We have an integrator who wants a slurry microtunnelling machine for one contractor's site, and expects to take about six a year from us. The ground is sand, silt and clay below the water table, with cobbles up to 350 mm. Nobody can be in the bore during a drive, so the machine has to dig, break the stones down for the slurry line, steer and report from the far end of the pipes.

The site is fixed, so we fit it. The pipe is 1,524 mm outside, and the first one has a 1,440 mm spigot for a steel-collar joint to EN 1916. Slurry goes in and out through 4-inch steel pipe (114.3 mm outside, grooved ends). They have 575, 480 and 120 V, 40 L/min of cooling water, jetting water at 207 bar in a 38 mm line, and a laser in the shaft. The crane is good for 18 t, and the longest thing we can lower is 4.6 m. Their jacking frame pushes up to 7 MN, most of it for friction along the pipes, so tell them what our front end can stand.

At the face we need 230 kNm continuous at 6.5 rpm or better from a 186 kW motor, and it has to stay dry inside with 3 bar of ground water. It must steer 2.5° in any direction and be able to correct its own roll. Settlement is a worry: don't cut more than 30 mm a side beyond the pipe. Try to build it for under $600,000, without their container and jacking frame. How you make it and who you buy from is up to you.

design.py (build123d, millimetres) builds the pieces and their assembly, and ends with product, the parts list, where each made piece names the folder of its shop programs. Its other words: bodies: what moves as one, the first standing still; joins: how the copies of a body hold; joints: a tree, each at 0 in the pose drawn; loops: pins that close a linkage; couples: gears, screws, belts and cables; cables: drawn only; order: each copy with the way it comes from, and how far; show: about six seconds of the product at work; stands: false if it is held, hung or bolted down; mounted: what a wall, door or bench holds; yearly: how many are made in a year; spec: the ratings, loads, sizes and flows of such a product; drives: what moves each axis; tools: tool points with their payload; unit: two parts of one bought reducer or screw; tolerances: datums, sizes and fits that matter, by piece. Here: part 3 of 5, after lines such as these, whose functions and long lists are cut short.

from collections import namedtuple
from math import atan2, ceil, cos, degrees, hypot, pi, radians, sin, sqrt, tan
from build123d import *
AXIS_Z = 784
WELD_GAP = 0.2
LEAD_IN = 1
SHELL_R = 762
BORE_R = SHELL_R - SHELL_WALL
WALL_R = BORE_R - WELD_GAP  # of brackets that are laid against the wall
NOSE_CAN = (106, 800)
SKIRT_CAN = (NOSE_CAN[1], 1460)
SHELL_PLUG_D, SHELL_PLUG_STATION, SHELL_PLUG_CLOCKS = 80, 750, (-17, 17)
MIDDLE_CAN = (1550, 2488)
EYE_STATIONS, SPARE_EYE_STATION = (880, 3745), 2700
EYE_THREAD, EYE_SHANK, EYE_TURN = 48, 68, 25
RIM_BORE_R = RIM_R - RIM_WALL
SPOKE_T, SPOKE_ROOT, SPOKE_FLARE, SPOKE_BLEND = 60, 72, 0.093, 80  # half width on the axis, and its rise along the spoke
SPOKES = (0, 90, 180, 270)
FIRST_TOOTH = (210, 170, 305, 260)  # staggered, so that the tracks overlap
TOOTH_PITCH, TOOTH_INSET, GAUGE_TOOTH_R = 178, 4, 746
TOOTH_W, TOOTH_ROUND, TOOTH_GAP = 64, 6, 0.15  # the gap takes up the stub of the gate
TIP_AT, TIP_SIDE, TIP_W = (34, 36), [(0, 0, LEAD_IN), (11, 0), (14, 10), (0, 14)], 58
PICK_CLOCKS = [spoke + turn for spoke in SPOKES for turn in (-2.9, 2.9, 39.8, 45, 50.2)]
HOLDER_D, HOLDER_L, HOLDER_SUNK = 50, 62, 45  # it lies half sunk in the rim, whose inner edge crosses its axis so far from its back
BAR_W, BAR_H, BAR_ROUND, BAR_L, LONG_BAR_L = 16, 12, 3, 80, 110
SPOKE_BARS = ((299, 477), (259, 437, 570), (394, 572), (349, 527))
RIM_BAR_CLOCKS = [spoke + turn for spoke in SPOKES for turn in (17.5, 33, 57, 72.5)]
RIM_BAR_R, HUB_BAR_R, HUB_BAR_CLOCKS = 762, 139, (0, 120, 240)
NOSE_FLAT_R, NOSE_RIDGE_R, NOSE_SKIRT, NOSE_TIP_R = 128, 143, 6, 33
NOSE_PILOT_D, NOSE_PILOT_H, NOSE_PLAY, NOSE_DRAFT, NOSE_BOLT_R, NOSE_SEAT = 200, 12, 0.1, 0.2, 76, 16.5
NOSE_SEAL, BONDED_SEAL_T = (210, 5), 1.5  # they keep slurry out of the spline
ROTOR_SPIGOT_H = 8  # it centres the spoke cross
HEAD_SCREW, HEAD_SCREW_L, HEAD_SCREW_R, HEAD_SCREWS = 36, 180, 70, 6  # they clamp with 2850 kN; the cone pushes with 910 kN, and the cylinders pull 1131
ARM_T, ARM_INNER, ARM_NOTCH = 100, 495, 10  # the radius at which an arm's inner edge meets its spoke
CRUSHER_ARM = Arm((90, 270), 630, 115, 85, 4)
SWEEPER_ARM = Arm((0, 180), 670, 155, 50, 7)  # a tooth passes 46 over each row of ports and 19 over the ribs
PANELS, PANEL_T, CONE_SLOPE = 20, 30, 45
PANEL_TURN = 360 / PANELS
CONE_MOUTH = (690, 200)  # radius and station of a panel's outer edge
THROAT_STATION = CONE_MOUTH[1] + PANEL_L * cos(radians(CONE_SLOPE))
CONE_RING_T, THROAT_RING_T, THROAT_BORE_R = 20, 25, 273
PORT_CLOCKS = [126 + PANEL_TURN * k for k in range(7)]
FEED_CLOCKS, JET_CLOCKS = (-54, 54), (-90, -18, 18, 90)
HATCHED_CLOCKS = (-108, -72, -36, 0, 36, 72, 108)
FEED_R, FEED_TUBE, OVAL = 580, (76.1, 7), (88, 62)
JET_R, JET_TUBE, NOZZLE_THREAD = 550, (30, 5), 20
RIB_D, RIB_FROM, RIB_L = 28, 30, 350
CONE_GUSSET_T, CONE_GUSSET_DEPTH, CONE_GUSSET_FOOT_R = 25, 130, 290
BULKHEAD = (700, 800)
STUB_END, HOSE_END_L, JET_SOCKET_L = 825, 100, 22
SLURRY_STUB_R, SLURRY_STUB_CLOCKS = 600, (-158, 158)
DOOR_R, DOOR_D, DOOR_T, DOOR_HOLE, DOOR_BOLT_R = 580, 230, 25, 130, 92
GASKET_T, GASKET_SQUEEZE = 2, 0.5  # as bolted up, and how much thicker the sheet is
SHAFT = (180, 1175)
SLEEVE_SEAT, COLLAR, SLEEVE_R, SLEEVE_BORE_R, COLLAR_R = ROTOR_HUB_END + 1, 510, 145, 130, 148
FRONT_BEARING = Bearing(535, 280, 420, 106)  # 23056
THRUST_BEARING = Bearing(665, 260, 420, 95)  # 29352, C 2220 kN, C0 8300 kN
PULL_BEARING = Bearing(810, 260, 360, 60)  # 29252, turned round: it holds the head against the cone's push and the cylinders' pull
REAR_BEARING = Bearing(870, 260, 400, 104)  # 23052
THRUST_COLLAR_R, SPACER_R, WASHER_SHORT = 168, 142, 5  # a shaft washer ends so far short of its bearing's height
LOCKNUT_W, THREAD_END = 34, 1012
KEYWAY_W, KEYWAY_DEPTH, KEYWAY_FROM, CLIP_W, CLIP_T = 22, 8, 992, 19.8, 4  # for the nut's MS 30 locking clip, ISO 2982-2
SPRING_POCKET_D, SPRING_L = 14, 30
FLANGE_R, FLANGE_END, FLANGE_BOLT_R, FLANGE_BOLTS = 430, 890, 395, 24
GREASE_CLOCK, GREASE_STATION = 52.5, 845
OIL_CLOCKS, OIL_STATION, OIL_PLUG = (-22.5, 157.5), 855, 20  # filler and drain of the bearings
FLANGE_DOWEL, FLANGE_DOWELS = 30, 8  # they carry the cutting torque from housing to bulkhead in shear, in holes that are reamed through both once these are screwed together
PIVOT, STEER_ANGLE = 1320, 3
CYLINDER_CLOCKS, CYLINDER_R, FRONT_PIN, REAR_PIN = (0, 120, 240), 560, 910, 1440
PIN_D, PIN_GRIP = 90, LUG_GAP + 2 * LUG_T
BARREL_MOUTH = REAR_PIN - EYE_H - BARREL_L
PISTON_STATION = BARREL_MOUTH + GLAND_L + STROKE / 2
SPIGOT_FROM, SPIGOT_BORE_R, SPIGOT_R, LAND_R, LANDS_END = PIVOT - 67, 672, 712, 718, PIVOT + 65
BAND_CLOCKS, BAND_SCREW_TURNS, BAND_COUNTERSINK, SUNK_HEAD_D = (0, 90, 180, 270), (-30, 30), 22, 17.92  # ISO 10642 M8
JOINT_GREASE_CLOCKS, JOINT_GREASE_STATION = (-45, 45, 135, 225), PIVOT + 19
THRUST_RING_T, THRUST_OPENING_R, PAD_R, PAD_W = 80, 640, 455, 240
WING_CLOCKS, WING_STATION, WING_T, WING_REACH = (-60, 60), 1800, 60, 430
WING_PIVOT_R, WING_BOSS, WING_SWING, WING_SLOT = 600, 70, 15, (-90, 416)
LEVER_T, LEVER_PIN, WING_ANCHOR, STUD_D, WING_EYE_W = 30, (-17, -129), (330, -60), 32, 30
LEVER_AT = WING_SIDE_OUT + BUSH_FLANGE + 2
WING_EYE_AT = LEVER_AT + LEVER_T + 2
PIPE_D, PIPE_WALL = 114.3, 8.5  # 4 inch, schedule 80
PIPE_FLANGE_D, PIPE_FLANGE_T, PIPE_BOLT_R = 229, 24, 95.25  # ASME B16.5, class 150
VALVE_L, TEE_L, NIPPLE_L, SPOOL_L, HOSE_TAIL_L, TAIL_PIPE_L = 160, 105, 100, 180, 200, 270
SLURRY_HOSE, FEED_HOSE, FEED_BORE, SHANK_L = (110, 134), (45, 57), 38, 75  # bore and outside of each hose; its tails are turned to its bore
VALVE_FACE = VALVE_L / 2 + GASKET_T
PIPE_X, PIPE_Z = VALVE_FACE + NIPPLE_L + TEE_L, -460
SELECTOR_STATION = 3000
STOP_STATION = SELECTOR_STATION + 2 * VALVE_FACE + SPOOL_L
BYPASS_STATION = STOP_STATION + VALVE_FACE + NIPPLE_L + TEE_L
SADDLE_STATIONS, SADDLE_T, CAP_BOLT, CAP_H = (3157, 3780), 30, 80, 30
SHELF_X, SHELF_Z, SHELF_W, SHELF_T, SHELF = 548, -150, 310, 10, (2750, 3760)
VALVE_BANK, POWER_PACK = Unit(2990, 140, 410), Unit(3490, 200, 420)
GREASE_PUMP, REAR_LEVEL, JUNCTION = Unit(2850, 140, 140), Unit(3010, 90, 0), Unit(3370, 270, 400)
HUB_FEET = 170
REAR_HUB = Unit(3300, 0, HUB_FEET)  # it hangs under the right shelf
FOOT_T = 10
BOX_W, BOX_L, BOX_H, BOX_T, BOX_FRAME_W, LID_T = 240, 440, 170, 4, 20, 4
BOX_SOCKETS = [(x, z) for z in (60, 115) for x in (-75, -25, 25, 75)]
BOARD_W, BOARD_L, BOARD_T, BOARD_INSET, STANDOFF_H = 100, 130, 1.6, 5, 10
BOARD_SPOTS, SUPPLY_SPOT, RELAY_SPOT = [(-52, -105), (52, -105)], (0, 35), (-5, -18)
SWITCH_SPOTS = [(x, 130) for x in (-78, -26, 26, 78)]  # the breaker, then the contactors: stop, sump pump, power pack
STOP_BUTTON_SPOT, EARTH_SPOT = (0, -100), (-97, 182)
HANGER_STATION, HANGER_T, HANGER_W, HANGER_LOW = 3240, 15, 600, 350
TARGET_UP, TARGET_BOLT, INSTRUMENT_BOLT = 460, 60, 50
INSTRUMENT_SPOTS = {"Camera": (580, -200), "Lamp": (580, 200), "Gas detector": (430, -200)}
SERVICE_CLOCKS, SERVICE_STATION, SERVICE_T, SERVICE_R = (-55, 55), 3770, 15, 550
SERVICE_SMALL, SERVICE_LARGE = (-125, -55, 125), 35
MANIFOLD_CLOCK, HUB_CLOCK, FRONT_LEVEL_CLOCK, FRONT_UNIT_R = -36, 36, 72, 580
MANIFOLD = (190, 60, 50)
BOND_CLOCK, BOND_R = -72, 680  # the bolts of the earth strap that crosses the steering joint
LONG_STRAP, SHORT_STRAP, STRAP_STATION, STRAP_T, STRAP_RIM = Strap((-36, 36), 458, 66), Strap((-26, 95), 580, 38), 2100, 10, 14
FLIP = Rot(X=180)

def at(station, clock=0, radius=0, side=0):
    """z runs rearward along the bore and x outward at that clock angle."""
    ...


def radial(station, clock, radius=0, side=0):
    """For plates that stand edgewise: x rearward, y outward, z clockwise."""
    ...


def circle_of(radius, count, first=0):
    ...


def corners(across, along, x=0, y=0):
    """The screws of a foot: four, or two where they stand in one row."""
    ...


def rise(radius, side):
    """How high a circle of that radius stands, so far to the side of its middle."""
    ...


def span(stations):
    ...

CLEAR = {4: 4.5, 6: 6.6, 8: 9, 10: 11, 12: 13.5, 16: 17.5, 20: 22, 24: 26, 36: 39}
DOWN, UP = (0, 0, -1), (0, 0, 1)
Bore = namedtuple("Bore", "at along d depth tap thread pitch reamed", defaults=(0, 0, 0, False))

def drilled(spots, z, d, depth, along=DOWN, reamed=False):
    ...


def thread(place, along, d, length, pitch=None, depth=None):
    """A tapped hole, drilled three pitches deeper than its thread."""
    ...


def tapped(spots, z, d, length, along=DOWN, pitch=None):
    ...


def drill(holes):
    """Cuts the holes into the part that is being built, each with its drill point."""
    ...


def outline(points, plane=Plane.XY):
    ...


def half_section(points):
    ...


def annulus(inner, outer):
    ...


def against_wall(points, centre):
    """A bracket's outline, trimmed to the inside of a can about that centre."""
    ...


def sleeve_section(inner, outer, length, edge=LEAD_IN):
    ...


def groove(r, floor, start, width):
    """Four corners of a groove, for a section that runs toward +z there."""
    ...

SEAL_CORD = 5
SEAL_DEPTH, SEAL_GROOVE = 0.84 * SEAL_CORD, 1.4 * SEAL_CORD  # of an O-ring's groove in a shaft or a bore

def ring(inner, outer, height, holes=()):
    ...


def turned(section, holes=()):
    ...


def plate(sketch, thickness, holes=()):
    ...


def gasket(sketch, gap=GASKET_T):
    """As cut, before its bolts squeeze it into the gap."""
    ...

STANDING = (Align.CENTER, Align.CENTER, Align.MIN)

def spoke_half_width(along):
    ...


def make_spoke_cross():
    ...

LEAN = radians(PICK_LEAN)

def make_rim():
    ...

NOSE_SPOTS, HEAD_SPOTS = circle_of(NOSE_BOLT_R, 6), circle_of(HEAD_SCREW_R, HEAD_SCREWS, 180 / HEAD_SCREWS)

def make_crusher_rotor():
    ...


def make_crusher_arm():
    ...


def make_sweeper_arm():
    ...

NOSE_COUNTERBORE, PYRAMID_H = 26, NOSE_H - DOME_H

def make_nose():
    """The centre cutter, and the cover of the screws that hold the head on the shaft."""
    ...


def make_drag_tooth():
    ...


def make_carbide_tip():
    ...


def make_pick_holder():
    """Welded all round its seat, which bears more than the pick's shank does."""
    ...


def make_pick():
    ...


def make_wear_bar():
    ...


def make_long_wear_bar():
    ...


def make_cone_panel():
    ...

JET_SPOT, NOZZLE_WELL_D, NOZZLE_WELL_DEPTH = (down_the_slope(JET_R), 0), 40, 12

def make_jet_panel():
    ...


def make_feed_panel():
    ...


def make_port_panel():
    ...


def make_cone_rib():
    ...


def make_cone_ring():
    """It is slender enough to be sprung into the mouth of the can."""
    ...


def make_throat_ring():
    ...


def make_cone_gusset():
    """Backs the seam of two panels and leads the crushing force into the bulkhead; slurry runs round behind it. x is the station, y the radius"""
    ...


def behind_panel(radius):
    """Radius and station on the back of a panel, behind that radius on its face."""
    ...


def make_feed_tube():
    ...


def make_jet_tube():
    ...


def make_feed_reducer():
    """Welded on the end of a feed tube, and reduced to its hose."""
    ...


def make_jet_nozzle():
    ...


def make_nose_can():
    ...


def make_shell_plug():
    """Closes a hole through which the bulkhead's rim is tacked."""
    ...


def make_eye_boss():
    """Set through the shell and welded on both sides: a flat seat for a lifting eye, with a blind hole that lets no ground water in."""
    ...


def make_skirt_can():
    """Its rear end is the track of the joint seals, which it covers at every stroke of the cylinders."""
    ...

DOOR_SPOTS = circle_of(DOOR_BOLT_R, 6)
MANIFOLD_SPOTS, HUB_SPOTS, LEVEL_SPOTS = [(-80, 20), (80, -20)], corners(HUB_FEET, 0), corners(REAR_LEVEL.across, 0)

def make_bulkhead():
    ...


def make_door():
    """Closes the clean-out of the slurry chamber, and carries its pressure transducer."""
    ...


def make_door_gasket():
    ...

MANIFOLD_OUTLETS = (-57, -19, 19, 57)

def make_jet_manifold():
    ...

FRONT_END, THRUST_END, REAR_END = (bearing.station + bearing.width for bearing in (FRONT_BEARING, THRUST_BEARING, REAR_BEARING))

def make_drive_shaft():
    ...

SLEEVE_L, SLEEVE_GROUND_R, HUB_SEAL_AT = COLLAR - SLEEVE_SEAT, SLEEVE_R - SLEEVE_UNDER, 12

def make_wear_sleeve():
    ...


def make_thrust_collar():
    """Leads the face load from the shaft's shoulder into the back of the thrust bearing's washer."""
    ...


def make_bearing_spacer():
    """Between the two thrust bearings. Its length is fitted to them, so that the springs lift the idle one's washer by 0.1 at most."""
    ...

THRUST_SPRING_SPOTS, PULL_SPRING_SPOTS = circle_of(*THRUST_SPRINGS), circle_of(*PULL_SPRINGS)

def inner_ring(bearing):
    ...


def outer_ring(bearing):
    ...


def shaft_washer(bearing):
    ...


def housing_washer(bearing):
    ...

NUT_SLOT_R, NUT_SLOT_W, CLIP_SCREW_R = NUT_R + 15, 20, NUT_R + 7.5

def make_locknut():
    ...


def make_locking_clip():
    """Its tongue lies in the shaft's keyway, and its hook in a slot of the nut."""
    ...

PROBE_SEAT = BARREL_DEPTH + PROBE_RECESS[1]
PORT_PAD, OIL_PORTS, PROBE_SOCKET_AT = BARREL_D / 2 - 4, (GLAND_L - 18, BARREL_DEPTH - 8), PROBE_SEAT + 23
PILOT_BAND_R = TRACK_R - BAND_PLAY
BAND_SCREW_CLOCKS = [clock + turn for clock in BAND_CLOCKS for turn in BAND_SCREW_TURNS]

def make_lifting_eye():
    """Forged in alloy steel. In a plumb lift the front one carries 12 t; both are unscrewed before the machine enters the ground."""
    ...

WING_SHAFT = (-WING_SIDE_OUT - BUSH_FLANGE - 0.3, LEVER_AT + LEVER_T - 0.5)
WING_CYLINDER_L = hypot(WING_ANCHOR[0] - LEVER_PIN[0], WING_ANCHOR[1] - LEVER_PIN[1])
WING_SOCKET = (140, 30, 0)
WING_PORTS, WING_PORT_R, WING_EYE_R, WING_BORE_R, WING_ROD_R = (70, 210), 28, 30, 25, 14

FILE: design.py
def make_wing_barrel():
    """From its eye along +x."""
    with BuildPart() as part:
        Cylinder(WING_EYE_R, WING_EYE_W)
        Box(45, 36, WING_EYE_W, align=(Align.MIN, Align.CENTER, Align.CENTER))
        revolve(outline([(36, 0), (36, 32, 5), (250, 32, 3), (250, WING_ROD_R + 0.05), (220, WING_ROD_R + 0.05), (220, WING_BORE_R), (90, WING_BORE_R), (90, 0)]), Axis.X)
        with Locations([Pos(x, WING_PORT_R, 0) * Rot(X=-90) for x in WING_PORTS]):
            Cylinder(11, 20, align=STANDING)
        sockets([WING_SOCKET], TO_REAR)
        Cylinder(STUD_D / 2, WING_EYE_W, mode=Mode.SUBTRACT)
    return part.part


def make_wing_rod():
    """Its eye is the origin; the piston lies toward -x."""
    piston = 220 - WING_CYLINDER_L
    with BuildPart() as part:
        Cylinder(WING_EYE_R, WING_EYE_W)
        Box(40, 32, WING_EYE_W, align=(Align.MAX, Align.CENTER, Align.CENTER))
        revolve(outline([(-38, 0), (-38, WING_ROD_R), (piston, WING_ROD_R), (piston, WING_BORE_R - 0.05), (piston - 40, WING_BORE_R - 0.05), (piston - 40, 0)]), Axis.X)
        Cylinder(STUD_D / 2, WING_EYE_W, mode=Mode.SUBTRACT)
    return part.part


# ---------------------------------------------------------------- slurry lines

PIPE_R, PIPE_BORE_R = PIPE_D / 2, PIPE_D / 2 - PIPE_WALL
PIPE_SPOTS = circle_of(PIPE_BOLT_R, 8, 22.5)
SHANK_R = SLURRY_HOSE[0] / 2
HOSE_TAIL_SECTION = [(PIPE_BORE_R, 0), (PIPE_R, 0), (PIPE_R, HOSE_TAIL_L - SHANK_L), (SHANK_R, HOSE_TAIL_L - SHANK_L),
                     *(corner for k in (3, 2, 1) for corner in groove(SHANK_R, SHANK_R - 1.5, HOSE_TAIL_L - 18 * k, 8)), (SHANK_R, HOSE_TAIL_L, 3), (PIPE_BORE_R, HOSE_TAIL_L)]
TAIL_PIPE_SECTION = [(PIPE_BORE_R, 0), (PIPE_R, 0), *groove(PIPE_R, 55.05, TAIL_PIPE_L - 25.4, 9.5), (PIPE_R, TAIL_PIPE_L, LEAD_IN), (PIPE_BORE_R, TAIL_PIPE_L)]  # AWWA C606 cut groove


def make_hose_tail():
    return turned(HOSE_TAIL_SECTION)


def make_tail_pipe():
    return turned(TAIL_PIPE_SECTION)


def make_pipe_nipple():
    return ring(PIPE_BORE_R, PIPE_R, NIPPLE_L)


def make_pipe_spool():
    return ring(PIPE_BORE_R, PIPE_R, SPOOL_L)


def make_pipe_flange():
    return turned([(PIPE_R + WELD_GAP, 0), (PIPE_FLANGE_D / 2, 0), (PIPE_FLANGE_D / 2, PIPE_FLANGE_T), (70, PIPE_FLANGE_T), (67, 33), (PIPE_R + WELD_GAP, 33)],
                  drilled(PIPE_SPOTS, PIPE_FLANGE_T, 19, PIPE_FLANGE_T))


def make_pipe_gasket():
    return gasket(annulus(PIPE_BORE_R, PIPE_BOLT_R - 8.5))


def make_pipe_tee():
    """The run lies along z, the branch along +y."""
    with BuildPart() as part:
        for radius, mode in ((PIPE_R, Mode.ADD), (PIPE_BORE_R, Mode.SUBTRACT)):
            Cylinder(radius, 2 * TEE_L, mode=mode)
            Cylinder(radius - 0.5, TEE_L, rotation=(-90, 0, 0), align=STANDING, mode=mode)
    return part.part


VALVE_BALL_R, STEM_R, STEM_L = 72, 15, 275
VALVE_HOLES = tapped(PIPE_SPOTS, VALVE_L / 2, 16, 26) + tapped(PIPE_SPOTS, -VALVE_L / 2, 16, 26, UP)
ACTUATOR_X, ACTUATOR_PORTS = 215, (-75, 75)
ACTUATOR_SOCKET = (ACTUATOR_X + 25, 0, 55)  # of its two limit switches
SIDE_OUTLETS = (150, 215)


def valve_body(side_port):
    """The flow runs along z and the stem along +x, up into a rack and pinion actuator."""
    with BuildPart() as part:
        Cylinder(PIPE_FLANGE_D / 2, VALVE_L)
        Cylinder(38, ACTUATOR_X, rotation=(0, 90, 0), align=STANDING)
        with Locations((ACTUATOR_X, 0, 0)):
            Box(90, 100, 110)
            Cylinder(36, 190, rotation=(90, 0, 0))
        with Locations([(ACTUATOR_X + 20, y, 0) for y in ACTUATOR_PORTS]):
            Cylinder(10, 35, rotation=(0, 90, 0), align=STANDING)
        sockets([ACTUATOR_SOCKET])
        if side_port:
            Cylinder(36, SIDE_OUTLETS[1] + 35, rotation=(-90, 0, 0), align=STANDING)
            with Locations([Pos(0, y, 0) * FLIP for y in SIDE_OUTLETS]):
                Cylinder(FEED_HOSE[0] / 2, 90, align=STANDING)
                Cylinder(FEED_BORE / 2, 90, align=STANDING, mode=Mode.SUBTRACT)
            Cylinder(28, SIDE_OUTLETS[1] + 25, rotation=(-90, 0, 0), align=STANDING, mode=Mode.SUBTRACT)
        Sphere(VALVE_BALL_R + 0.1, rotation=(0, 90, 0), mode=Mode.SUBTRACT)
        Cylinder(PIPE_BORE_R, VALVE_L, mode=Mode.SUBTRACT)
        Cylinder(STEM_R + 0.05, STEM_L, rotation=(0, 90, 0), align=STANDING, mode=Mode.SUBTRACT)
        drill(VALVE_HOLES)
    return part.part


def valve_ball(side_port):
    with BuildPart() as part:
        Sphere(VALVE_BALL_R, rotation=(0, 90, 0))
        Cylinder(STEM_R, STEM_L, rotation=(0, 90, 0), align=STANDING)
        with Locations((STEM_L - 5, 0, 0)):
            Box(10, 20, 70)  # shows which way the bore stands
        Cylinder(PIPE_BORE_R, VALVE_L, mode=Mode.SUBTRACT)
        if side_port:
            Cylinder(35, VALVE_L, rotation=(90, 0, 0), align=STANDING, mode=Mode.SUBTRACT)
    return part.part


SADDLE_W, SADDLE_LOW = PIPE_X + CAP_BOLT + 25, -1  # its top lies just under the pipes' middle, so that the caps grip
SUMP_SPOTS = [(-50, -45), (-50, 45)]
SADDLE_HOLES = [*[thread((SADDLE_LOW, way * PIPE_X + side, SADDLE_T / 2), (-1, 0, 0), 12, 28) for way in (-1, 1) for side in (-CAP_BOLT, CAP_BOLT)], *drilled(SUMP_SPOTS, SADDLE_T, CLEAR[10], SADDLE_T + 2)]


def saddle_sketch():
    """x is up from the middle of the pipes."""
    with BuildSketch() as sketch:
        with Locations((-PIPE_Z, 0)):
            Circle(WALL_R)
        with Locations((SADDLE_LOW, 0)):
            Rectangle(BORE_R, 2 * SADDLE_W, align=(Align.MAX, Align.CENTER), mode=Mode.INTERSECT)
        with Locations((0, -PIPE_X), (0, PIPE_X)):
            Circle(PIPE_R, mode=Mode.SUBTRACT)
        with Locations((-BORE_R - PIPE_Z, 0)):
            Circle(70, mode=Mode.SUBTRACT)  # lets water run to the sump pump
    return sketch.sketch


def make_pipe_saddle():
    return plate(saddle_sketch(), SADDLE_T, SADDLE_HOLES)


CAP_HOLES = [Bore((CAP_H, side, SADDLE_T / 2), (-1, 0, 0), CLEAR[12], CAP_H + 2) for side in (-CAP_BOLT, CAP_BOLT)]


def cap_sketch():
    with BuildSketch() as sketch:
        add(outline([(0, -CAP_BOLT - 18), (CAP_H, -CAP_BOLT - 18), (CAP_H, -CAP_BOLT + 12), (PIPE_R + 22, -40), (PIPE_R + 22, 40), (CAP_H, CAP_BOLT - 12), (CAP_H, CAP_BOLT + 18), (0, CAP_BOLT + 18)]))
        Circle(PIPE_R, mode=Mode.SUBTRACT)
    return sketch.sketch


def make_saddle_cap():
    return plate(cap_sketch(), SADDLE_T, CAP_HOLES)


# ---------------------------------------------------------------- shelves, brackets and junction box

def unit_spots(unit):
    return corners(unit.across, unit.along, 0, unit.station - SHELF[0])


LEFT_SHELF_HOLES = tapped(unit_spots(VALVE_BANK) + unit_spots(POWER_PACK), SHELF_T, 8, SHELF_T)
RIGHT_SHELF_HOLES = tapped(unit_spots(GREASE_PUMP) + unit_spots(REAR_LEVEL) + unit_spots(JUNCTION) + unit_spots(REAR_HUB), SHELF_T, 8, SHELF_T)


def shelf_sketch():
    with BuildSketch() as sketch:
        with Locations((0, span(SHELF) / 2)):
            RectangleRounded(SHELF_W, span(SHELF), 10)
    return sketch.sketch


def make_left_shelf():
    return plate(shelf_sketch(), SHELF_T, LEFT_SHELF_HOLES)


def make_right_shelf():
    return plate(shelf_sketch(), SHELF_T, RIGHT_SHELF_HOLES)


def make_shelf_gusset():
    return plate(against_wall([(0, -110), (0, 200), (-260, 200), (-260, 30), (-25, -110)], (SHELF_T - SHELF_Z, -SHELF_X)), SHELF_T)


TARGET_SPOTS = corners(2 * TARGET_BOLT, 2 * TARGET_BOLT)
HANGER_HOLES = tapped([spot for up, side in INSTRUMENT_SPOTS.values() for spot in corners(0, 2 * INSTRUMENT_BOLT, up - TARGET_UP, side)], HANGER_T, 8, HANGER_T)


def hanger_sketch():
    """Its origin is the middle of the target, which is set up or down in the slots."""
    low, top = HANGER_LOW - TARGET_UP, BORE_R - TARGET_UP
    with BuildSketch() as sketch:
        add(against_wall([(low, -HANGER_W / 2, 20), (top, -HANGER_W / 2), (top, HANGER_W / 2), (low, HANGER_W / 2, 20)], (-TARGET_UP, 0)))
        with Locations(TARGET_SPOTS):
            SlotCenterToCenter(30, CLEAR[10], mode=Mode.SUBTRACT)
    return sketch.sketch


def make_target_hanger():
    return plate(hanger_sketch(), HANGER_T, HANGER_HOLES)


SERVICE_HOLES = tapped([(0, side) for side in SERVICE_SMALL], SERVICE_T, 36, SERVICE_T, pitch=2) + tapped([(0, SERVICE_LARGE)], SERVICE_T, 63, SERVICE_T, pitch=2)


def service_sketch():
    return against_wall([(-60, -170, 20), (200, -170), (200, 170), (-60, 170, 20)], (-SERVICE_R, 0))


def make_service_panel():
    return plate(service_sketch(), SERVICE_T, SERVICE_HOLES)


def hose_hanger(strap):
    """A strap from the wall, with an eye on its origin."""
    eye = strap.hole / 2 + STRAP_RIM
    with BuildPart() as part:
        with BuildSketch():
            add(against_wall([(0, -eye), (BORE_R, -eye), (BORE_R, eye), (0, eye)], (-strap.radius, 0)))
            Circle(eye)
            Circle(strap.hole / 2, mode=Mode.SUBTRACT)
        extrude(amount=STRAP_T, dir=UP)
    return part.part


def make_long_hanger():
    return hose_hanger(LONG_STRAP)


def make_short_hanger():
    return hose_hanger(SHORT_STRAP)


def grommet(strap):
    r = strap.hole / 2
    return turned([(r - 4, -3), (r + 1.5, -3, 1), (r + 1.5, 0), (r + 0.2, 0), (r + 0.2, STRAP_T), (r + 5, STRAP_T), (r + 5, STRAP_T + 3), (r - 4, STRAP_T + 3)])


BOARD_HOLES = corners(BOARD_W - 2 * BOARD_INSET, BOARD_L - 2 * BOARD_INSET)
STANDOFF_SPOTS = [(x + u, y + v) for x, y in BOARD_SPOTS for u, v in BOARD_HOLES]
SUPPLY_FEET = 160
SUPPLY_SCREWS = corners(SUPPLY_FEET, 0, *SUPPLY_SPOT)
SWITCH_SCREWS = [spot for x, y in SWITCH_SPOTS for spot in corners(0, 62, x, y)]
RELAY_FEET, RELAY_H = 62, 50
RELAY_SCREWS = corners(RELAY_FEET, 0, *RELAY_SPOT)
BOX_BEND_R = BOX_T
BOX_FLOOR_HOLES = tapped([*STANDOFF_SPOTS, *SUPPLY_SCREWS, *SWITCH_SCREWS, *RELAY_SCREWS, EARTH_SPOT], BOX_T, 4, BOX_T)
LID_SPOTS = [(x, y) for x in ((BOX_FRAME_W - BOX_W) / 2, (BOX_W - BOX_FRAME_W) / 2) for y in ((BOX_FRAME_W - BOX_L) / 2, 0, (BOX_L - BOX_FRAME_W) / 2)]
BOX_FRAME_T = 8
BOX_FRAME_HOLES = tapped(LID_SPOTS, BOX_FRAME_T, 6, BOX_FRAME_T)
BOX_END_HOLES = tapped(BOX_SOCKETS, BOX_T, 20, BOX_T, pitch=1.5)


def trough_sketch(inset, plane=Plane.XY):
    """The box's section, so far inside its outer face."""
    with BuildSketch(plane) as sketch:
        with Locations((0, inset)):
            Rectangle(BOX_W - 2 * inset, BOX_H - inset, align=(Align.CENTER, Align.MIN))
        fillet(sketch.vertices().group_by(Axis.Y)[0], BOX_BEND_R + BOX_T - inset)
    return sketch.sketch


def make_box_trough():
    length = BOX_L / 2 - BOX_T
    with BuildPart() as part:
        extrude(trough_sketch(0, Plane.XZ), length, both=True)
        extrude(trough_sketch(BOX_T, Plane.XZ), length, both=True, mode=Mode.SUBTRACT)
        drill(BOX_FLOOR_HOLES)
    return part.part


def make_box_end():
    return plate(trough_sketch(0), BOX_T, BOX_END_HOLES)


def lid_sketch(opening=False, spots=()):
    with BuildSketch() as sketch:
        RectangleRounded(BOX_W, BOX_L, 3)
        if opening:
            RectangleRounded(BOX_W - 2 * BOX_FRAME_W + 8, BOX_L - 2 * BOX_FRAME_W + 8, 6, mode=Mode.SUBTRACT)
        if spots:
            with Locations(spots):
                Circle(CLEAR[6] / 2, mode=Mode.SUBTRACT)
    return sketch.sketch


def make_box_frame():
    return plate(lid_sketch(True), BOX_FRAME_T, BOX_FRAME_HOLES)


def make_lid_gasket():
    return gasket(lid_sketch(True, LID_SPOTS))


LID_HOLES = tapped([STOP_BUTTON_SPOT], LID_T, 22, LID_T, pitch=1)


def make_box_lid():
    return plate(lid_sketch(False, LID_SPOTS), LID_T, LID_HOLES)


def make_box_foot():
    with BuildPart() as part:
        with BuildSketch():
            RectangleRounded(JUNCTION.across + 26, 30, 4)
            with Locations(corners(JUNCTION.across, 0)):
                Circle(CLEAR[8] / 2, mode=Mode.SUBTRACT)
        extrude(amount=FOOT_T)
    return part.part


def make_io_board():
    with BuildPart() as part:
        with BuildSketch():
            Rectangle(BOARD_W, BOARD_L)
            with Locations(BOARD_HOLES):
                Circle(4.3 / 2, mode=Mode.SUBTRACT)
        extrude(amount=BOARD_T)
    return part.part


# ---------------------------------------------------------------- bought units

def foot_plate(across, along, thickness=FOOT_T, screw=8, margin=12):
    """The flange that a unit is screwed down by."""
    with BuildPart() as part:
        with BuildSketch():
            RectangleRounded(across + 2 * margin, along + 2 * margin, margin / 2)
            with Locations(corners(across, along)):
                Circle(CLEAR[screw] / 2, mode=Mode.SUBTRACT)
        extrude(amount=thickness)
    return part.part


def sockets(spots, turn=(0, 0, 0), d=16, height=14):
    """Plug sockets or hose ports on the unit that is being built."""
    with Locations([Location(spot, turn) for spot in spots]):
        Cylinder(d / 2, height, align=STANDING)


TO_FRONT, TO_REAR = (90, 0, 0), (-90, 0, 0)
PACK_PORTS, PACK_SOCKET = [(-40, -195, 40), (0, -195, 40)], (-60, 120, 320)


def make_power_pack():
    with BuildPart() as part:
        add(foot_plate(POWER_PACK.across, POWER_PACK.along))
        with Locations((0, 0, FOOT_T)):
            Box(170, 390, 170, align=STANDING)  # tank
        with Locations((-20, 90, FOOT_T + 170)):
            Cylinder(60, 30, align=STANDING)  # pump
            with Locations((0, 0, 30)):
                Cylinder(65, 110, align=STANDING)  # motor
        with Locations((-20, -110, FOOT_T + 170)):
            Cylinder(35, 90, align=STANDING)  # 10 micron filter
        sockets(PACK_PORTS, TO_FRONT, 22)
        sockets([PACK_SOCKET], d=20)
    return part.part


BANK_STATIONS = [-168 + 42 * k for k in range(9)]
BANK_PORTS = [[(x, y, 70) for x in (30, 50)] for y in BANK_STATIONS]
BANK_INLETS, BANK_SOCKET = [(-40, 195, 40), (0, 195, 40)], (-30, 120, 130)
ACCUMULATOR_SPOT = (100, -100, 50)
BANK_HOLES = [thread(ACCUMULATOR_SPOT, DOWN, 18, 16, 1.5)]


def make_valve_bank():
    with BuildPart() as part:
        add(foot_plate(VALVE_BANK.across, VALVE_BANK.along))
        with Locations((0, 0, FOOT_T)):
            Box(120, 390, 60, align=STANDING)
        with Locations([(-22, y, 70) for y in BANK_STATIONS]):
            Box(70, 38, 48, align=STANDING)
        with Locations((-30, 0, 118)):
            Box(30, 380, 12, align=STANDING)  # wireway to the coils
        sockets([port for pair in BANK_PORTS for port in pair] + [BANK_SOCKET])
        sockets(BANK_INLETS, TO_REAR, 22)
        with Locations((60, ACCUMULATOR_SPOT[1], FOOT_T)):
            Box(60, 40, ACCUMULATOR_SPOT[2] - FOOT_T, align=(Align.MIN, Align.CENTER, Align.MIN))
        drill(BANK_HOLES)
    return part.part


def make_accumulator():
    """Without power, its oil shuts feed and return and opens the bypass: they take 0.12 L."""
    return threaded_fitting(18, 14, 32, [(14, 0), (14, 22), (38, 32), (38, 125, 15), (10, 125), (10, 140), (0, 140)])


GREASE_OUTLETS, GREASE_SOCKET = [(x, -55, 70) for x in (-44, -22, 0, 22, 44)], (-25, 55, 70)  # four to the steering joint, and one to the shaft's seals


def make_grease_pump():
    with BuildPart() as part:
        add(foot_plate(GREASE_PUMP.across, GREASE_PUMP.along))
        with Locations((0, 0, FOOT_T)):
            Box(110, 110, 100, align=STANDING)
        revolve(half_section([(0, 110), (70, 110), (70, 290, 10), (0, 290)]), Axis.Z)
        sockets(GREASE_OUTLETS, TO_FRONT)
        sockets([GREASE_SOCKET], TO_REAR)
    return part.part

def make_inclinometer():
    with BuildPart() as part:
        add(foot_plate(REAR_LEVEL.across, 0, margin=25))
        with Locations((0, 0, FOOT_T)):
            Box(64, 50, 35, align=STANDING)
        sockets([(0, 0, FOOT_T + 35)])
    return part.part


HUB_SOCKETS = [(x, y, 40) for y in (-16, 16) for x in (-60, -36, -12, 12, 36, 60)] + [(0, 0, 40)]


def make_sensor_hub():
    with BuildPart() as part:
        add(foot_plate(HUB_FEET, 0, margin=32))
        with Locations((0, 0, FOOT_T)):
            Box(146, 64, 30, align=STANDING)
        sockets(HUB_SOCKETS)
    return part.part


SUMP_AXIS, SUMP_TOP = 95, 15
SUMP_OUTLET, SUMP_SOCKET = (SUMP_TOP, -35, SUMP_AXIS), (SUMP_TOP, 35, SUMP_AXIS)
SUMP_HOLES = tapped(SUMP_SPOTS, 0, 10, 20, UP)


def make_sump_pump():
    """x is up, and z runs back from the saddle that it hangs on."""
    with BuildPart() as part:
        revolve(outline([(-250, 0), (-250, 80), (-200, 80), (-190, 70), (SUMP_TOP, 70, 10), (SUMP_TOP, 0)], Plane.XY.offset(SUMP_AXIS)), Axis((0, 0, SUMP_AXIS), (1, 0, 0)))
        with Locations((SUMP_SPOTS[0][0], 0, 0)):
            Box(40, 120, 60, align=STANDING)
        with Locations((-190, 0, SUMP_AXIS + 60)):
            Cylinder(22, 70, align=STANDING)  # float switch
        sockets([SUMP_OUTLET], (0, 90, 0), 30)
        sockets([SUMP_SOCKET], (0, 90, 0))
        drill(SUMP_HOLES)
    return part.part


TARGET_L = 330
TARGET_HOLES = tapped(TARGET_SPOTS, 0, 10, 20, UP)


def make_laser_target():
    with BuildPart() as part:
        with BuildSketch():
            RectangleRounded(190, 190, 15)
        extrude(amount=TARGET_L)
        with Locations((0, 0, TARGET_L)):
            Box(140, 140, 10, mode=Mode.SUBTRACT)  # window
        sockets([(0, 95, 100)], TO_REAR)
        drill(TARGET_HOLES)
    return part.part


INSTRUMENT_BODIES = {"Camera": [(32, FOOT_T), (32, 120), (24, 120), (24, 112), (0, 112)], "Lamp": [(30, FOOT_T), (30, 45), (38, 70), (38, 80), (0, 86)],
                     "Gas detector": [(35, FOOT_T), (35, 70, 5), (16, 70), (16, 105), (0, 105)]}


def instrument(section):
    """A camera, lamp or detector on two screws, with its socket on the side."""
    with BuildPart() as part:
        add(foot_plate(0, 2 * INSTRUMENT_BOLT, margin=38))
        revolve(half_section([(0, FOOT_T), *section]), Axis.Z)
        sockets([(-section[0][0] + 2, 0, 30)], (0, -90, 0))
    return part.part


def threaded_fitting(thread_d, thread_l, flats, body):
    """A thread below z = 0, a hexagon, and a turned body above it."""
    with BuildPart() as part:
        revolve(half_section([(0, -thread_l), (thread_d / 2, -thread_l, 0.5), (thread_d / 2, 0), *body]), Axis.Z)
        with BuildSketch():
            RegularPolygon(flats / 2, 6, major_radius=False)
        extrude(amount=flats / 4)
    return part.part


def hollow(fitting, d):
    with BuildPart() as part:
        add(fitting)
        Cylinder(d / 2, 1000, mode=Mode.SUBTRACT)
    return part.part


def plain_body(d, length):
    return [(d / 2, 0), (d / 2, length, 1), (0, length)]


ELBOW_AT, ELBOW_L = 20, 40


def make_inlet_elbow():
    with BuildPart() as part:
        add(threaded_fitting(20, 14, 27, plain_body(24, ELBOW_AT + 14)))
        with Locations(Location((0, 0, ELBOW_AT), (0, -90, 0))):
            Cylinder(11, ELBOW_L, align=STANDING)
            Cylinder(7, ELBOW_L, align=STANDING, mode=Mode.SUBTRACT)
        with Locations((0, 0, ELBOW_AT + 8)):
            Cylinder(7.5, 3 * ELBOW_AT, align=(Align.CENTER, Align.CENTER, Align.MAX), mode=Mode.SUBTRACT)
    return part.part


def make_burst_valve():
    """Shuts one side of a cylinder if its hose bursts; the hose goes on its nose, and the transducer's plug on its side."""
    with BuildPart() as part:
        add(threaded_fitting(16, 12, 27, plain_body(26, 45)))
        sockets([(0, 10, 30)], TO_REAR, 14, 16)
    return part.part


CHECK_VALVE_L, LINE_VALVE_L, STRAINER_L, GREASE_VALVE_L = 46, 100, 150, 45
STRAINER_HOLES = [thread((0, 0, STRAINER_L), DOWN, 36, 22, 2)]


def make_check_valve():
    """At the bulkhead: its spring shuts a jet's tube against the face whenever the jetting stops. The hose goes on its nose."""
    return threaded_fitting(20, 14, 30, [(14, 0), (14, 26, 2), (8, 26), (8, CHECK_VALVE_L, 1), (0, CHECK_VALVE_L)])


def make_jet_strainer():
    with BuildPart() as part:
        add(hollow(threaded_fitting(63, 60, 75, [(40, 0), (40, STRAINER_L, 8), (0, STRAINER_L)]), 20))
        drill(STRAINER_HOLES)
    return part.part


def make_line_valve():
    """A second check valve, on the strainer's clean side, for when the jet line is broken for a new pipe."""
    return threaded_fitting(36, 18, 46, [(22, 0), (22, 70, 3), (14, 70), (14, LINE_VALVE_L, 1), (0, LINE_VALVE_L)])


def make_grease_valve():
    """A check valve at the seal, and after it a relief that spills through the spout on its side."""
    with BuildPart() as part:
        add(threaded_fitting(16, 13, 22, [(10, 0), (10, 28, 2), (6, 28), (6, GREASE_VALVE_L, 1), (0, GREASE_VALVE_L)]))
        sockets([(0, 8, 17)], TO_REAR, 12, 14)
    return part.part


BOND_LUG_T, BOND_LUG_L, BOND_D = 4, 55, 16


def make_bond_lug():
    with BuildPart() as part:
        with BuildSketch():
            with Locations((10, 0)):
                SlotOverall(46, 26)
            Circle(CLEAR[12] / 2, mode=Mode.SUBTRACT)
        extrude(amount=BOND_LUG_T)
        sockets([(BOND_LUG_L, 0, BOND_D / 2 + 1)], (0, -90, 0), BOND_D, 32)
    return part.part


def make_power_supply():
    with BuildPart() as part:
        add(foot_plate(SUPPLY_FEET, 0, 4, 4, 20))
        with Locations((0, 0, 4)):
            Box(146, 60, 95, align=STANDING)
    return part.part


def switch_block():
    """A breaker or contactor, 45 wide."""
    with BuildPart() as part:
        add(foot_plate(0, 62, 4, 4, 10))
        with Locations((0, 0, 4)):
            Box(45, 48, 80, align=STANDING)
    return part.part


def make_pump_relay():
    with BuildPart() as part:
        add(foot_plate(RELAY_FEET, 0, 4, 4, 10))
        with Locations((0, 0, 4)):
            Box(48, 20, RELAY_H - 4, align=STANDING)
    return part.part


def make_standoff():
    with BuildPart() as part:
        with BuildSketch():
            RegularPolygon(3.5, 6, major_radius=False)
        extrude(amount=STANDOFF_H)
        Cylinder(2, 6, align=(Align.CENTER, Align.CENTER, Align.MAX))
        with Locations((0, 0, 2)):
            Cylinder(2, STANDOFF_H, align=STANDING, mode=Mode.SUBTRACT)
    return part.part


EARTH_LUG_T, EARTH_LUG_L = 1, 18


def make_earth_lug():
    with BuildPart() as part:
        extrude(annulus(2.15, 4.5), EARTH_LUG_T)
        with Locations((3, 0, 0)):
            Box(EARTH_LUG_L - 3, 5, EARTH_LUG_T, align=(Align.MIN, Align.CENTER, Align.MIN))
        with Locations((EARTH_LUG_L, 0, 0)):
            Box(9, 5, 5, align=(Align.MAX, Align.CENTER, Align.MIN))
    return part.part


def make_stop_button():
    return turned([(0, -45), (10, -45), (10, -10), (11, -10), (11, 0), (15, 0), (15, 12), (10, 12), (10, 18), (20, 18), (20, 28, 5), (0, 28)])


# ---------------------------------------------------------------- standard parts

def cap_screw(d, length):
    head, key = {4: (7, 3), 6: (10, 5), 8: (13, 6), 10: (16, 8), 12: (18, 10), 16: (24, 14), 20: (30, 17), 36: (54, 27)}[d]
    with BuildPart() as part:
        revolve(half_section([(0, -length), (d / 2, -length, min(0.6, 0.12 * d)), (d / 2, 0), (head / 2, 0), (head / 2, d, d / 10), (0, d)]), Axis.Z)
        with BuildSketch(Plane.XY.offset(d)):
            RegularPolygon(key / 2, 6, major_radius=False)
        extrude(amount=-0.55 * d, mode=Mode.SUBTRACT)
    return part.part


def sunk_screw(d, length):
    head = SUNK_HEAD_D / 2
    with BuildPart() as part:
        revolve(half_section([(0, -length), (d / 2, -length, 0.8), (d / 2, d / 2 - head), (head, 0), (0, 0)]), Axis.Z)
        with BuildSketch():
            RegularPolygon(2.5, 6, major_radius=False)
        extrude(amount=-3, mode=Mode.SUBTRACT)
    return part.part


def hex_bolt(d, length):
    with BuildPart() as part:
        revolve(half_section([(0, -length), (d / 2, -length, 0.6), (d / 2, 0), (0, 0)]), Axis.Z)
        with BuildSketch():
            RegularPolygon(0.75 * d, 6, major_radius=False)
        extrude(amount=0.625 * d)
    return part.part


def set_screw(d, length):
    with BuildPart() as part:
        revolve(half_section([(0, -length), (d / 2, -length, 1), (d / 2, 0), (0, 0)]), Axis.Z)
        with BuildSketch():
            RegularPolygon(d / 4, 6, major_radius=False)
        extrude(amount=-0.4 * d, mode=Mode.SUBTRACT)
    return part.part


def dowel(d, length):
    return turned([(0, 0), (d / 2, 0, d / 10), (d / 2, length, d / 10), (0, length)])


FLANGE_DOWEL_L = 180
DOWEL_HOLES = tapped([(0, 0)], FLANGE_DOWEL_L, 20, 30)


def make_flange_dowel():
    """ISO 8735: a thread to draw it by, and a flat that lets the air out of its blind hole."""
    with BuildPart() as part:
        add(dowel(FLANGE_DOWEL, FLANGE_DOWEL_L))
        split(bisect_by=Plane.YZ.offset(0.4 - FLANGE_DOWEL / 2))
        drill(DOWEL_HOLES)
    return part.part


def o_ring(bore, cord):
    with BuildPart() as part:
        Torus((bore + cord) / 2, cord / 2)
    return part.part


# ---------------------------------------------------------------- where the copies lie

def frame(x_dir, z_dir, origin=(0, 0, 0)):
    return Plane(origin, x_dir=x_dir, z_dir=z_dir).location


def on_spots(place, spots, z=0):
    return [place * Pos(x, y, z) for x, y in spots]


def tooth_place(spoke, along, way):
    """Square to the radius through its middle, with its edge over the side of the spoke."""
    side = spoke_half_width(along) - TOOTH_INSET
    return at(-TOOTH_GAP, spoke + way * degrees(atan2(side, along)), hypot(along, side)) * frame((0, way, 0), (-way, 0, 0)) * Pos(Z=-TOOTH_W / 2)


GAUGE_ALONG = rise(GAUGE_TOOTH_R, spoke_half_width(GAUGE_TOOTH_R) - TOOTH_INSET)
TEETH = [tooth_place(spoke, along, way) for spoke, first in zip(SPOKES, FIRST_TOOTH) for along in (first, first + TOOTH_PITCH, first + 2 * TOOTH_PITCH, GAUGE_ALONG) for way in (-1, 1)]
HOLDERS = [at(0, clock, RIM_BORE_R) * frame((cos(LEAN), 0, sin(LEAN)), (sin(LEAN), 0, -cos(LEAN))) * Pos(Z=-HOLDER_SUNK) for clock in PICK_CLOCKS]
SPOKE_BAR_PLACES = [at(0, spoke, along) * FLIP for spoke, bars in zip(SPOKES, SPOKE_BARS) for along in bars]
RIM_BAR_PLACES = [at(0, clock, RIM_BAR_R) * FLIP * Rot(Z=90) for clock in RIM_BAR_CLOCKS]
HUB_BAR_PLACES = [at(0, clock, HUB_BAR_R) * FLIP * Rot(Z=90) for clock in HUB_BAR_CLOCKS]
RIDGE_SLOPE = degrees(atan2(PYRAMID_H - NOSE_SKIRT, NOSE_RIDGE_R - NOSE_TIP_R))
RIDGE_BAR_PLACES = [at(0) * FLIP * Rot(Z=30 + 60 * k) * Pos(NOSE_RIDGE_R, 0, NOSE_SKIRT) * Rot(Y=RIDGE_SLOPE) * Pos(X=-LONG_BAR_L / 2 - 12) for k in range(6)]


def on_cone(clock, radius=CONE_MOUTH[0], slope=radians(CONE_SLOPE)):
    """x runs down the slope, and z stands off the working face."""
    return at(CONE_MOUTH[1], clock, radius) * frame((-sin(slope), 0, cos(slope)), (-cos(slope), 0, -sin(slope)))


SEAM_GROWTH = 1 / cos(radians(PANEL_TURN / 2))  # a seam lies further out than the middle of a panel
SEAM_SLOPE = atan2(tan(radians(CONE_SLOPE)) * SEAM_GROWTH, 1)
RIB_LIFT = RIB_D / 2 / rise(1, cos(radians(CONE_SLOPE)) * sin(radians(PANEL_TURN / 2)))
RIBS = [on_cone(PANEL_TURN * (k + 0.5), CONE_MOUTH[0] * SEAM_GROWTH, SEAM_SLOPE) * frame((0, 0, 1), (1, 0, 0), (RIB_FROM, 0, RIB_LIFT)) for k in range(PANELS)]


def tube_place(clock, radius):
    r, station = behind_panel(radius)
    return at(station, clock, r)


def on_bulkhead(clock, radius=FRONT_UNIT_R):
    return at(BULKHEAD[1], clock, radius)


FEED_ENDS, JET_ENDS = ([at(STUB_END, clock, behind_panel(radius)[0]) for clock in clocks] for clocks, radius in ((FEED_CLOCKS, FEED_R), (JET_CLOCKS, JET_R)))
CHECK_VALVES = [end * Pos(Z=JET_SOCKET_L) for end in JET_ENDS]
NOZZLE_SEATS = [on_cone(clock) * Pos(*JET_SPOT, -NOZZLE_WELL_DEPTH) for clock in JET_CLOCKS]
BOND_LUGS = [at(station, BOND_CLOCK, BOND_R) * Rot(Z=180) for station in (BULKHEAD[1], MIDDLE_CAN[0] + THRUST_RING_T)]
DOOR = on_bulkhead(180, DOOR_R) * Pos(Z=GASKET_T)
MANIFOLD_PLACE = on_bulkhead(MANIFOLD_CLOCK) * Rot(Z=180)
MANIFOLD_INLET = MANIFOLD_PLACE * Pos(MANIFOLD[0] / 2, 0, MANIFOLD[2] / 2) * Rot(Y=90)
MANIFOLD_PORTS = [MANIFOLD_PLACE * Pos(x, 0, MANIFOLD[2]) for x in MANIFOLD_OUTLETS]
BANDS = [at(PIVOT, clock) for clock in BAND_CLOCKS]
BAND_SCREWS = [at(PIVOT, clock, PILOT_BAND_R - (BAND_COUNTERSINK - SUNK_HEAD_D) / 2) * Rot(Y=90) for clock in BAND_SCREW_CLOCKS]
GREASE_VALVES = [at(GREASE_STATION, GREASE_CLOCK, FLANGE_R + 1) * Rot(Y=90), *(at(JOINT_GREASE_STATION, clock, SPIGOT_BORE_R - 2) * Rot(Y=-90) for clock in JOINT_GREASE_CLOCKS)]
SPRINGS = on_spots(at(THRUST_END), THRUST_SPRING_SPOTS) + on_spots(at(PULL_BEARING.station - SPRING_L), PULL_SPRING_SPOTS)
LOCKING_CLIP = at(REAR_END + LOCKNUT_W)
OIL_PLUGS = [at(OIL_STATION, clock, FLANGE_R - 2) * Rot(Y=90) for clock in OIL_CLOCKS]
FRONT_PINS = [radial(FRONT_PIN, clock, CYLINDER_R) for clock in CYLINDER_CLOCKS]
REAR_PINS = [radial(REAR_PIN, clock, CYLINDER_R) for clock in CYLINDER_CLOCKS]
PIN_WAYS = (1, -1, 1)  # the lower pins go in from below
PINS = [pin * Rot(X=90 - 90 * way) * Pos(Z=-PIN_GRIP / 2) for pin, way in zip(FRONT_PINS + REAR_PINS, PIN_WAYS * 2)]
BARRELS = [at(BARREL_MOUTH, clock, CYLINDER_R) * Rot(Z=turn) for clock, turn in zip(CYLINDER_CLOCKS, (-90, 90, -90))]
PISTONS = [at(PISTON_STATION, clock, CYLINDER_R) for clock in CYLINDER_CLOCKS]
BURST_VALVES = [barrel * Pos(PORT_PAD, 0, z) * frame((0, 1, 0), (1, 0, 0)) for barrel in BARRELS for z in OIL_PORTS]
STROKE_SENSORS = [barrel * Pos(Z=PROBE_SEAT) * FLIP for barrel in BARRELS]
SENSOR_SOCKETS = [barrel * Pos(-PORT_PAD, 0, PROBE_SOCKET_AT) * Rot(Y=-90) for barrel in BARRELS]
EYE_SEATS = [at(station, 0, SHELL_R) * frame((0, 1, 0), (1, 0, 0)) for station in (*EYE_STATIONS, SPARE_EYE_STATION)]
SHELL_PLUGS = [at(SHELL_PLUG_STATION, clock, SHELL_R - 1) * Rot(Y=90) for clock in SHELL_PLUG_CLOCKS]
LONG_HANGERS, SHORT_HANGERS = ([at(STRAP_STATION, clock, strap.radius) for clock in strap.clocks] for strap in (LONG_STRAP, SHORT_STRAP))

WINGS = [radial(WING_STATION, clock, WING_PIVOT_R) for clock in WING_CLOCKS]
WING_SIDES = (-1, 1)  # the lever and its cylinder lie on the lower side


def on_wing(z, x=0, y=0, outward=1):
    """On each wing's axis, so far toward the lever's side, with z toward that side or away from it."""
    return [wing * Pos(x, y, side * z) * Rot(X=90 - 90 * side * outward) for wing, side in zip(WINGS, WING_SIDES)]


def wing_plates(z, thickness):
    return [wing * Pos(Z=side * (z + thickness / 2) - thickness / 2) for wing, side in zip(WINGS, WING_SIDES)]


WING_CYLINDER_TURN = degrees(atan2(LEVER_PIN[1] - WING_ANCHOR[1], LEVER_PIN[0] - WING_ANCHOR[0]))
WING_BARRELS, WING_RODS = ([wing * Pos(*spot, side * (WING_EYE_AT + WING_EYE_W / 2)) * Rot(Z=WING_CYLINDER_TURN) for wing, side in zip(WINGS, WING_SIDES)] for spot in (WING_ANCHOR, LEVER_PIN))
WING_STUD_ENDS = on_wing(WING_EYE_AT, *LEVER_PIN) + on_wing(WING_EYE_AT, *WING_ANCHOR)
END_WASHERS = on_wing(LEVER_AT + LEVER_T) + on_wing(WING_SHAFT[0], outward=-1)


def in_line(station, way):
    """On the feed line (-1) or the return line (1)."""
    return at(station, 0, PIPE_Z, way * PIPE_X)


SELECTOR, BYPASS = in_line(SELECTOR_STATION, -1), in_line(BYPASS_STATION, 0) * Rot(X=90)
VALVES = [in_line(STOP_STATION, -1), in_line(STOP_STATION, 1), BYPASS]
VALVE_FACES = [valve * turn * Pos(Z=VALVE_FACE) for valve in (*VALVES, SELECTOR) for turn in (FLIP, Pos())]  # front, then rear
SADDLE_CAPS = [in_line(station, way) for station in SADDLE_STATIONS for way in (-1, 1)]
SUMP_PUMP = in_line(SADDLE_STATIONS[0] + SADDLE_T, 0)


def on_shelf(unit, way):
    return Pos(way * SHELF_X, unit.station, AXIS_Z + SHELF_Z)


BANK, PACK, GREASER, LEVEL = on_shelf(VALVE_BANK, -1), on_shelf(POWER_PACK, -1), on_shelf(GREASE_PUMP, 1), on_shelf(REAR_LEVEL, 1)
UNDER_SHELF = on_shelf(REAR_HUB, 1) * Pos(Z=-SHELF_T) * FLIP * Rot(Z=90)
BOX = on_shelf(JUNCTION, 1) * Pos(Z=FOOT_T)
BOX_ENDS = [BOX * Rot(Z=turn) * Pos(Y=BOX_T - BOX_L / 2) * Rot(X=90) for turn in (0, 180)]
BOX_PLUGS = [end * Pos(x, z, BOX_T) for end in BOX_ENDS for x, z in BOX_SOCKETS]
BOX_FLOOR, LID = BOX * Pos(Z=BOX_T), BOX * Pos(Z=BOX_H + BOX_FRAME_T + GASKET_T)
HANGER = at(HANGER_STATION, 0, TARGET_UP)
INSTRUMENTS = {name: at(HANGER_STATION, 0, *spot) * FLIP for name, spot in INSTRUMENT_SPOTS.items()}
SERVICE_SMALLS = [[at(SERVICE_STATION, clock, SERVICE_R, side) * FLIP for side in SERVICE_SMALL] for clock in SERVICE_CLOCKS]
SERVICE_LARGES = [at(SERVICE_STATION, clock, SERVICE_R, SERVICE_LARGE) * FLIP for clock in SERVICE_CLOCKS]
LINE_VALVE = SERVICE_LARGES[0] * Pos(Z=STRAINER_L)
FOOT_SCREWS = [
    *(screw for place, unit in ((BANK, VALVE_BANK), (PACK, POWER_PACK), (GREASER, GREASE_PUMP), (LEVEL, REAR_LEVEL), (on_shelf(JUNCTION, 1), JUNCTION))
      for screw in on_spots(place, corners(unit.across, unit.along), FOOT_T)),
    *(screw for place in INSTRUMENTS.values() for screw in on_spots(place, corners(0, 2 * INSTRUMENT_BOLT), FOOT_T)),
    *on_spots(on_bulkhead(HUB_CLOCK), HUB_SPOTS, FOOT_T), *on_spots(on_bulkhead(FRONT_LEVEL_CLOCK), LEVEL_SPOTS, FOOT_T), *on_spots(UNDER_SHELF, HUB_SPOTS, FOOT_T)]


def in_seat(places, seat, play=0.1):
    return [place * Pos(Z=seat.start + play) for place in places]


def each(places, piece):
    return [place * piece for place in places]


if __name__ == "__main__":
    assembly = Compound(children=[
        at(0) * make_spoke_cross(),  # Spoke cross-1
        at(0) * make_rim(),  # Rim-1
        at(SPOKE_T) * make_crusher_rotor(),  # Crusher rotor-1
        *each([radial(SPOKE_T, spoke, ARM_INNER, -ARM_T / 2) for spoke in CRUSHER_ARM.clocks], make_crusher_arm()),  # Crusher arm
        *each([radial(SPOKE_T, spoke, ARM_INNER, -ARM_T / 2) for spoke in SWEEPER_ARM.clocks], make_sweeper_arm()),  # Sweeper arm
        at(0) * FLIP * make_nose(),  # Nose-1
        at(0.3 * NOSE_SEAL[1]) * o_ring(*NOSE_SEAL),  # Nose seal-1
        *each(on_spots(at(0) * FLIP, NOSE_SPOTS, NOSE_SEAT), ring(8.35, 12, BONDED_SEAL_T)),  # Bonded seal
        *each(on_spots(at(0) * FLIP, NOSE_SPOTS, NOSE_SEAT + BONDED_SEAL_T), cap_screw(16, 100)),  # Nose screw
        *each([spot * FLIP for spot in on_spots(at(SPOKE_T - ROTOR_SPIGOT_H), HEAD_SPOTS)], cap_screw(HEAD_SCREW, HEAD_SCREW_L)),  # Head screw
        *each(TEETH, make_drag_tooth()),  # Drag tooth
        *each([tooth * Pos(*TIP_AT, (TOOTH_W - TIP_W) / 2) for tooth in TEETH], make_carbide_tip()),  # Carbide tip
        *each(HOLDERS, make_pick_holder()),  # Pick holder
        *each([holder * Pos(Z=HOLDER_L) for holder in HOLDERS], make_pick()),  # Pick
        *each(SPOKE_BAR_PLACES + RIM_BAR_PLACES, make_wear_bar()),  # Wear bar
        *each(HUB_BAR_PLACES + RIDGE_BAR_PLACES, make_long_wear_bar()),  # Long wear bar

        at(NOSE_CAN[0]) * make_nose_can(),  # Nose can-1
        at(SKIRT_CAN[0]) * make_skirt_can(),  # Skirt can-1
        *each(SHELL_PLUGS, make_shell_plug()),  # Shell plug
        at(BULKHEAD[0]) * make_bulkhead(),  # Bulkhead-1
        at(CONE_MOUTH[1] - CONE_RING_T) * make_cone_ring(),  # Cone ring-1
        at(THROAT_STATION) * make_throat_ring(),  # Throat ring-1
        *each([radial(0, PANEL_TURN * (k + 0.5), 0, -CONE_GUSSET_T / 2) for k in range(PANELS)], make_cone_gusset()),  # Cone gusset
        *each(map(on_cone, HATCHED_CLOCKS), make_cone_panel()),  # Cone panel
        *each(map(on_cone, JET_CLOCKS), make_jet_panel()),  # Jet panel
        *each(map(on_cone, FEED_CLOCKS), make_feed_panel()),  # Feed panel
        *each(map(on_cone, PORT_CLOCKS), make_port_panel()),  # Port panel
        *each(RIBS, make_cone_rib()),  # Cone rib
        *each([tube_place(clock, FEED_R) for clock in FEED_CLOCKS], make_feed_tube()),  # Feed tube
        *each([tube_place(clock, JET_R) for clock in JET_CLOCKS], make_jet_tube()),  # Jet tube
        *each(FEED_ENDS, make_feed_reducer()),  # Feed reducer
        *each(JET_ENDS, turned(sleeve_section(10, 17, JET_SOCKET_L))),  # Jet socket
        *each(CHECK_VALVES, make_check_valve()),  # Check valve

        *each(NOZZLE_SEATS, ring(10.35, 14, BONDED_SEAL_T)),  # Nozzle seal
        *each([seat * Pos(Z=BONDED_SEAL_T) for seat in NOZZLE_SEATS], make_jet_nozzle()),  # Jet nozzle
        *each([at(BULKHEAD[0] - 10, clock, SLURRY_STUB_R) for clock in SLURRY_STUB_CLOCKS] + [VALVE_FACES[6], VALVE_FACES[2]], make_hose_tail()),  # Hose tail
        on_bulkhead(180, DOOR_R) * make_door_gasket(),  # Door gasket-1
        DOOR * make_door(),  # Door-1
        *each(on_spots(DOOR, DOOR_SPOTS, DOOR_T), hex_bolt(16, 50)),  # Door bolt
        DOOR * Pos(Z=DOOR_T) * threaded_fitting(20, 18, 32, plain_body(28, 80)),  # Slurry transducer-1
        MANIFOLD_PLACE * make_jet_manifold(),  # Jet manifold-1
        *each(on_spots(MANIFOLD_PLACE, MANIFOLD_SPOTS, MANIFOLD[2]), cap_screw(8, 65)),  # Manifold screw
        MANIFOLD_INLET * make_inlet_elbow(),  # Inlet elbow-1
        *each(MANIFOLD_PORTS, hollow(threaded_fitting(16, 11, 22, plain_body(16, 30)), 9)),  # Hose nipple
        *each(GREASE_VALVES, make_grease_valve()),  # Grease valve
        *each(BOND_LUGS, make_bond_lug()),  # Bond lug
        *each([lug * Pos(Z=BOND_LUG_T) for lug in BOND_LUGS], hex_bolt(12, 25)),  # Bond bolt
        *each([on_bulkhead(HUB_CLOCK), UNDER_SHELF], make_sensor_hub()),  # Sensor hub
        *each([on_bulkhead(FRONT_LEVEL_CLOCK), LEVEL], make_inclinometer()),  # Inclinometer
        *each([seat * Rot(Z=-EYE_TURN) for seat in EYE_SEATS[:2]], make_lifting_eye()),  # Lifting eye
        *each(EYE_SEATS, make_eye_boss()),  # Eye boss
        EYE_SEATS[2] * set_screw(EYE_THREAD, 40),  # Eye plug-1

        at(SHAFT[0]) * make_drive_shaft(),  # Drive shaft-1
        at(SLEEVE_SEAT) * make_wear_sleeve(),  # Wear sleeve-1
        at(SLEEVE_SEAT + HUB_SEAL_AT + SEAL_GROOVE / 2) * o_ring(281, SEAL_CORD),  # Hub seal-1
        at(FRONT_BEARING.station) * inner_ring(FRONT_BEARING),  # Front inner ring-1
        at(FRONT_BEARING.station) * outer_ring(FRONT_BEARING),  # Front outer ring-1
        at(FRONT_END) * make_thrust_collar(),  # Thrust collar-1
        at(THRUST_BEARING.station) * shaft_washer(THRUST_BEARING),  # Shaft washer-1
        at(THRUST_BEARING.station) * housing_washer(THRUST_BEARING),  # Housing washer-1
        *each(SPRINGS, ring(4.25, 6.75, SPRING_L)),  # Preload spring
        at(THRUST_END - WASHER_SHORT) * make_bearing_spacer(),  # Bearing spacer-1
        at(REAR_BEARING.station) * FLIP * shaft_washer(PULL_BEARING),  # Rear shaft washer-1
        at(REAR_BEARING.station) * FLIP * housing_washer(PULL_BEARING),  # Rear housing washer-1
        at(REAR_BEARING.station) * inner_ring(REAR_BEARING),  # Rear inner ring-1
        at(REAR_BEARING.station) * outer_ring(REAR_BEARING),  # Rear outer ring-1
        at(REAR_END) * make_locknut(),  # Locknut-1
        LOCKING_CLIP * make_locking_clip(),  # Locking clip-1
        LOCKING_CLIP * Pos(CLIP_SCREW_R, 0, CLIP_T) * cap_screw(8, 16),  # Clip screw-1
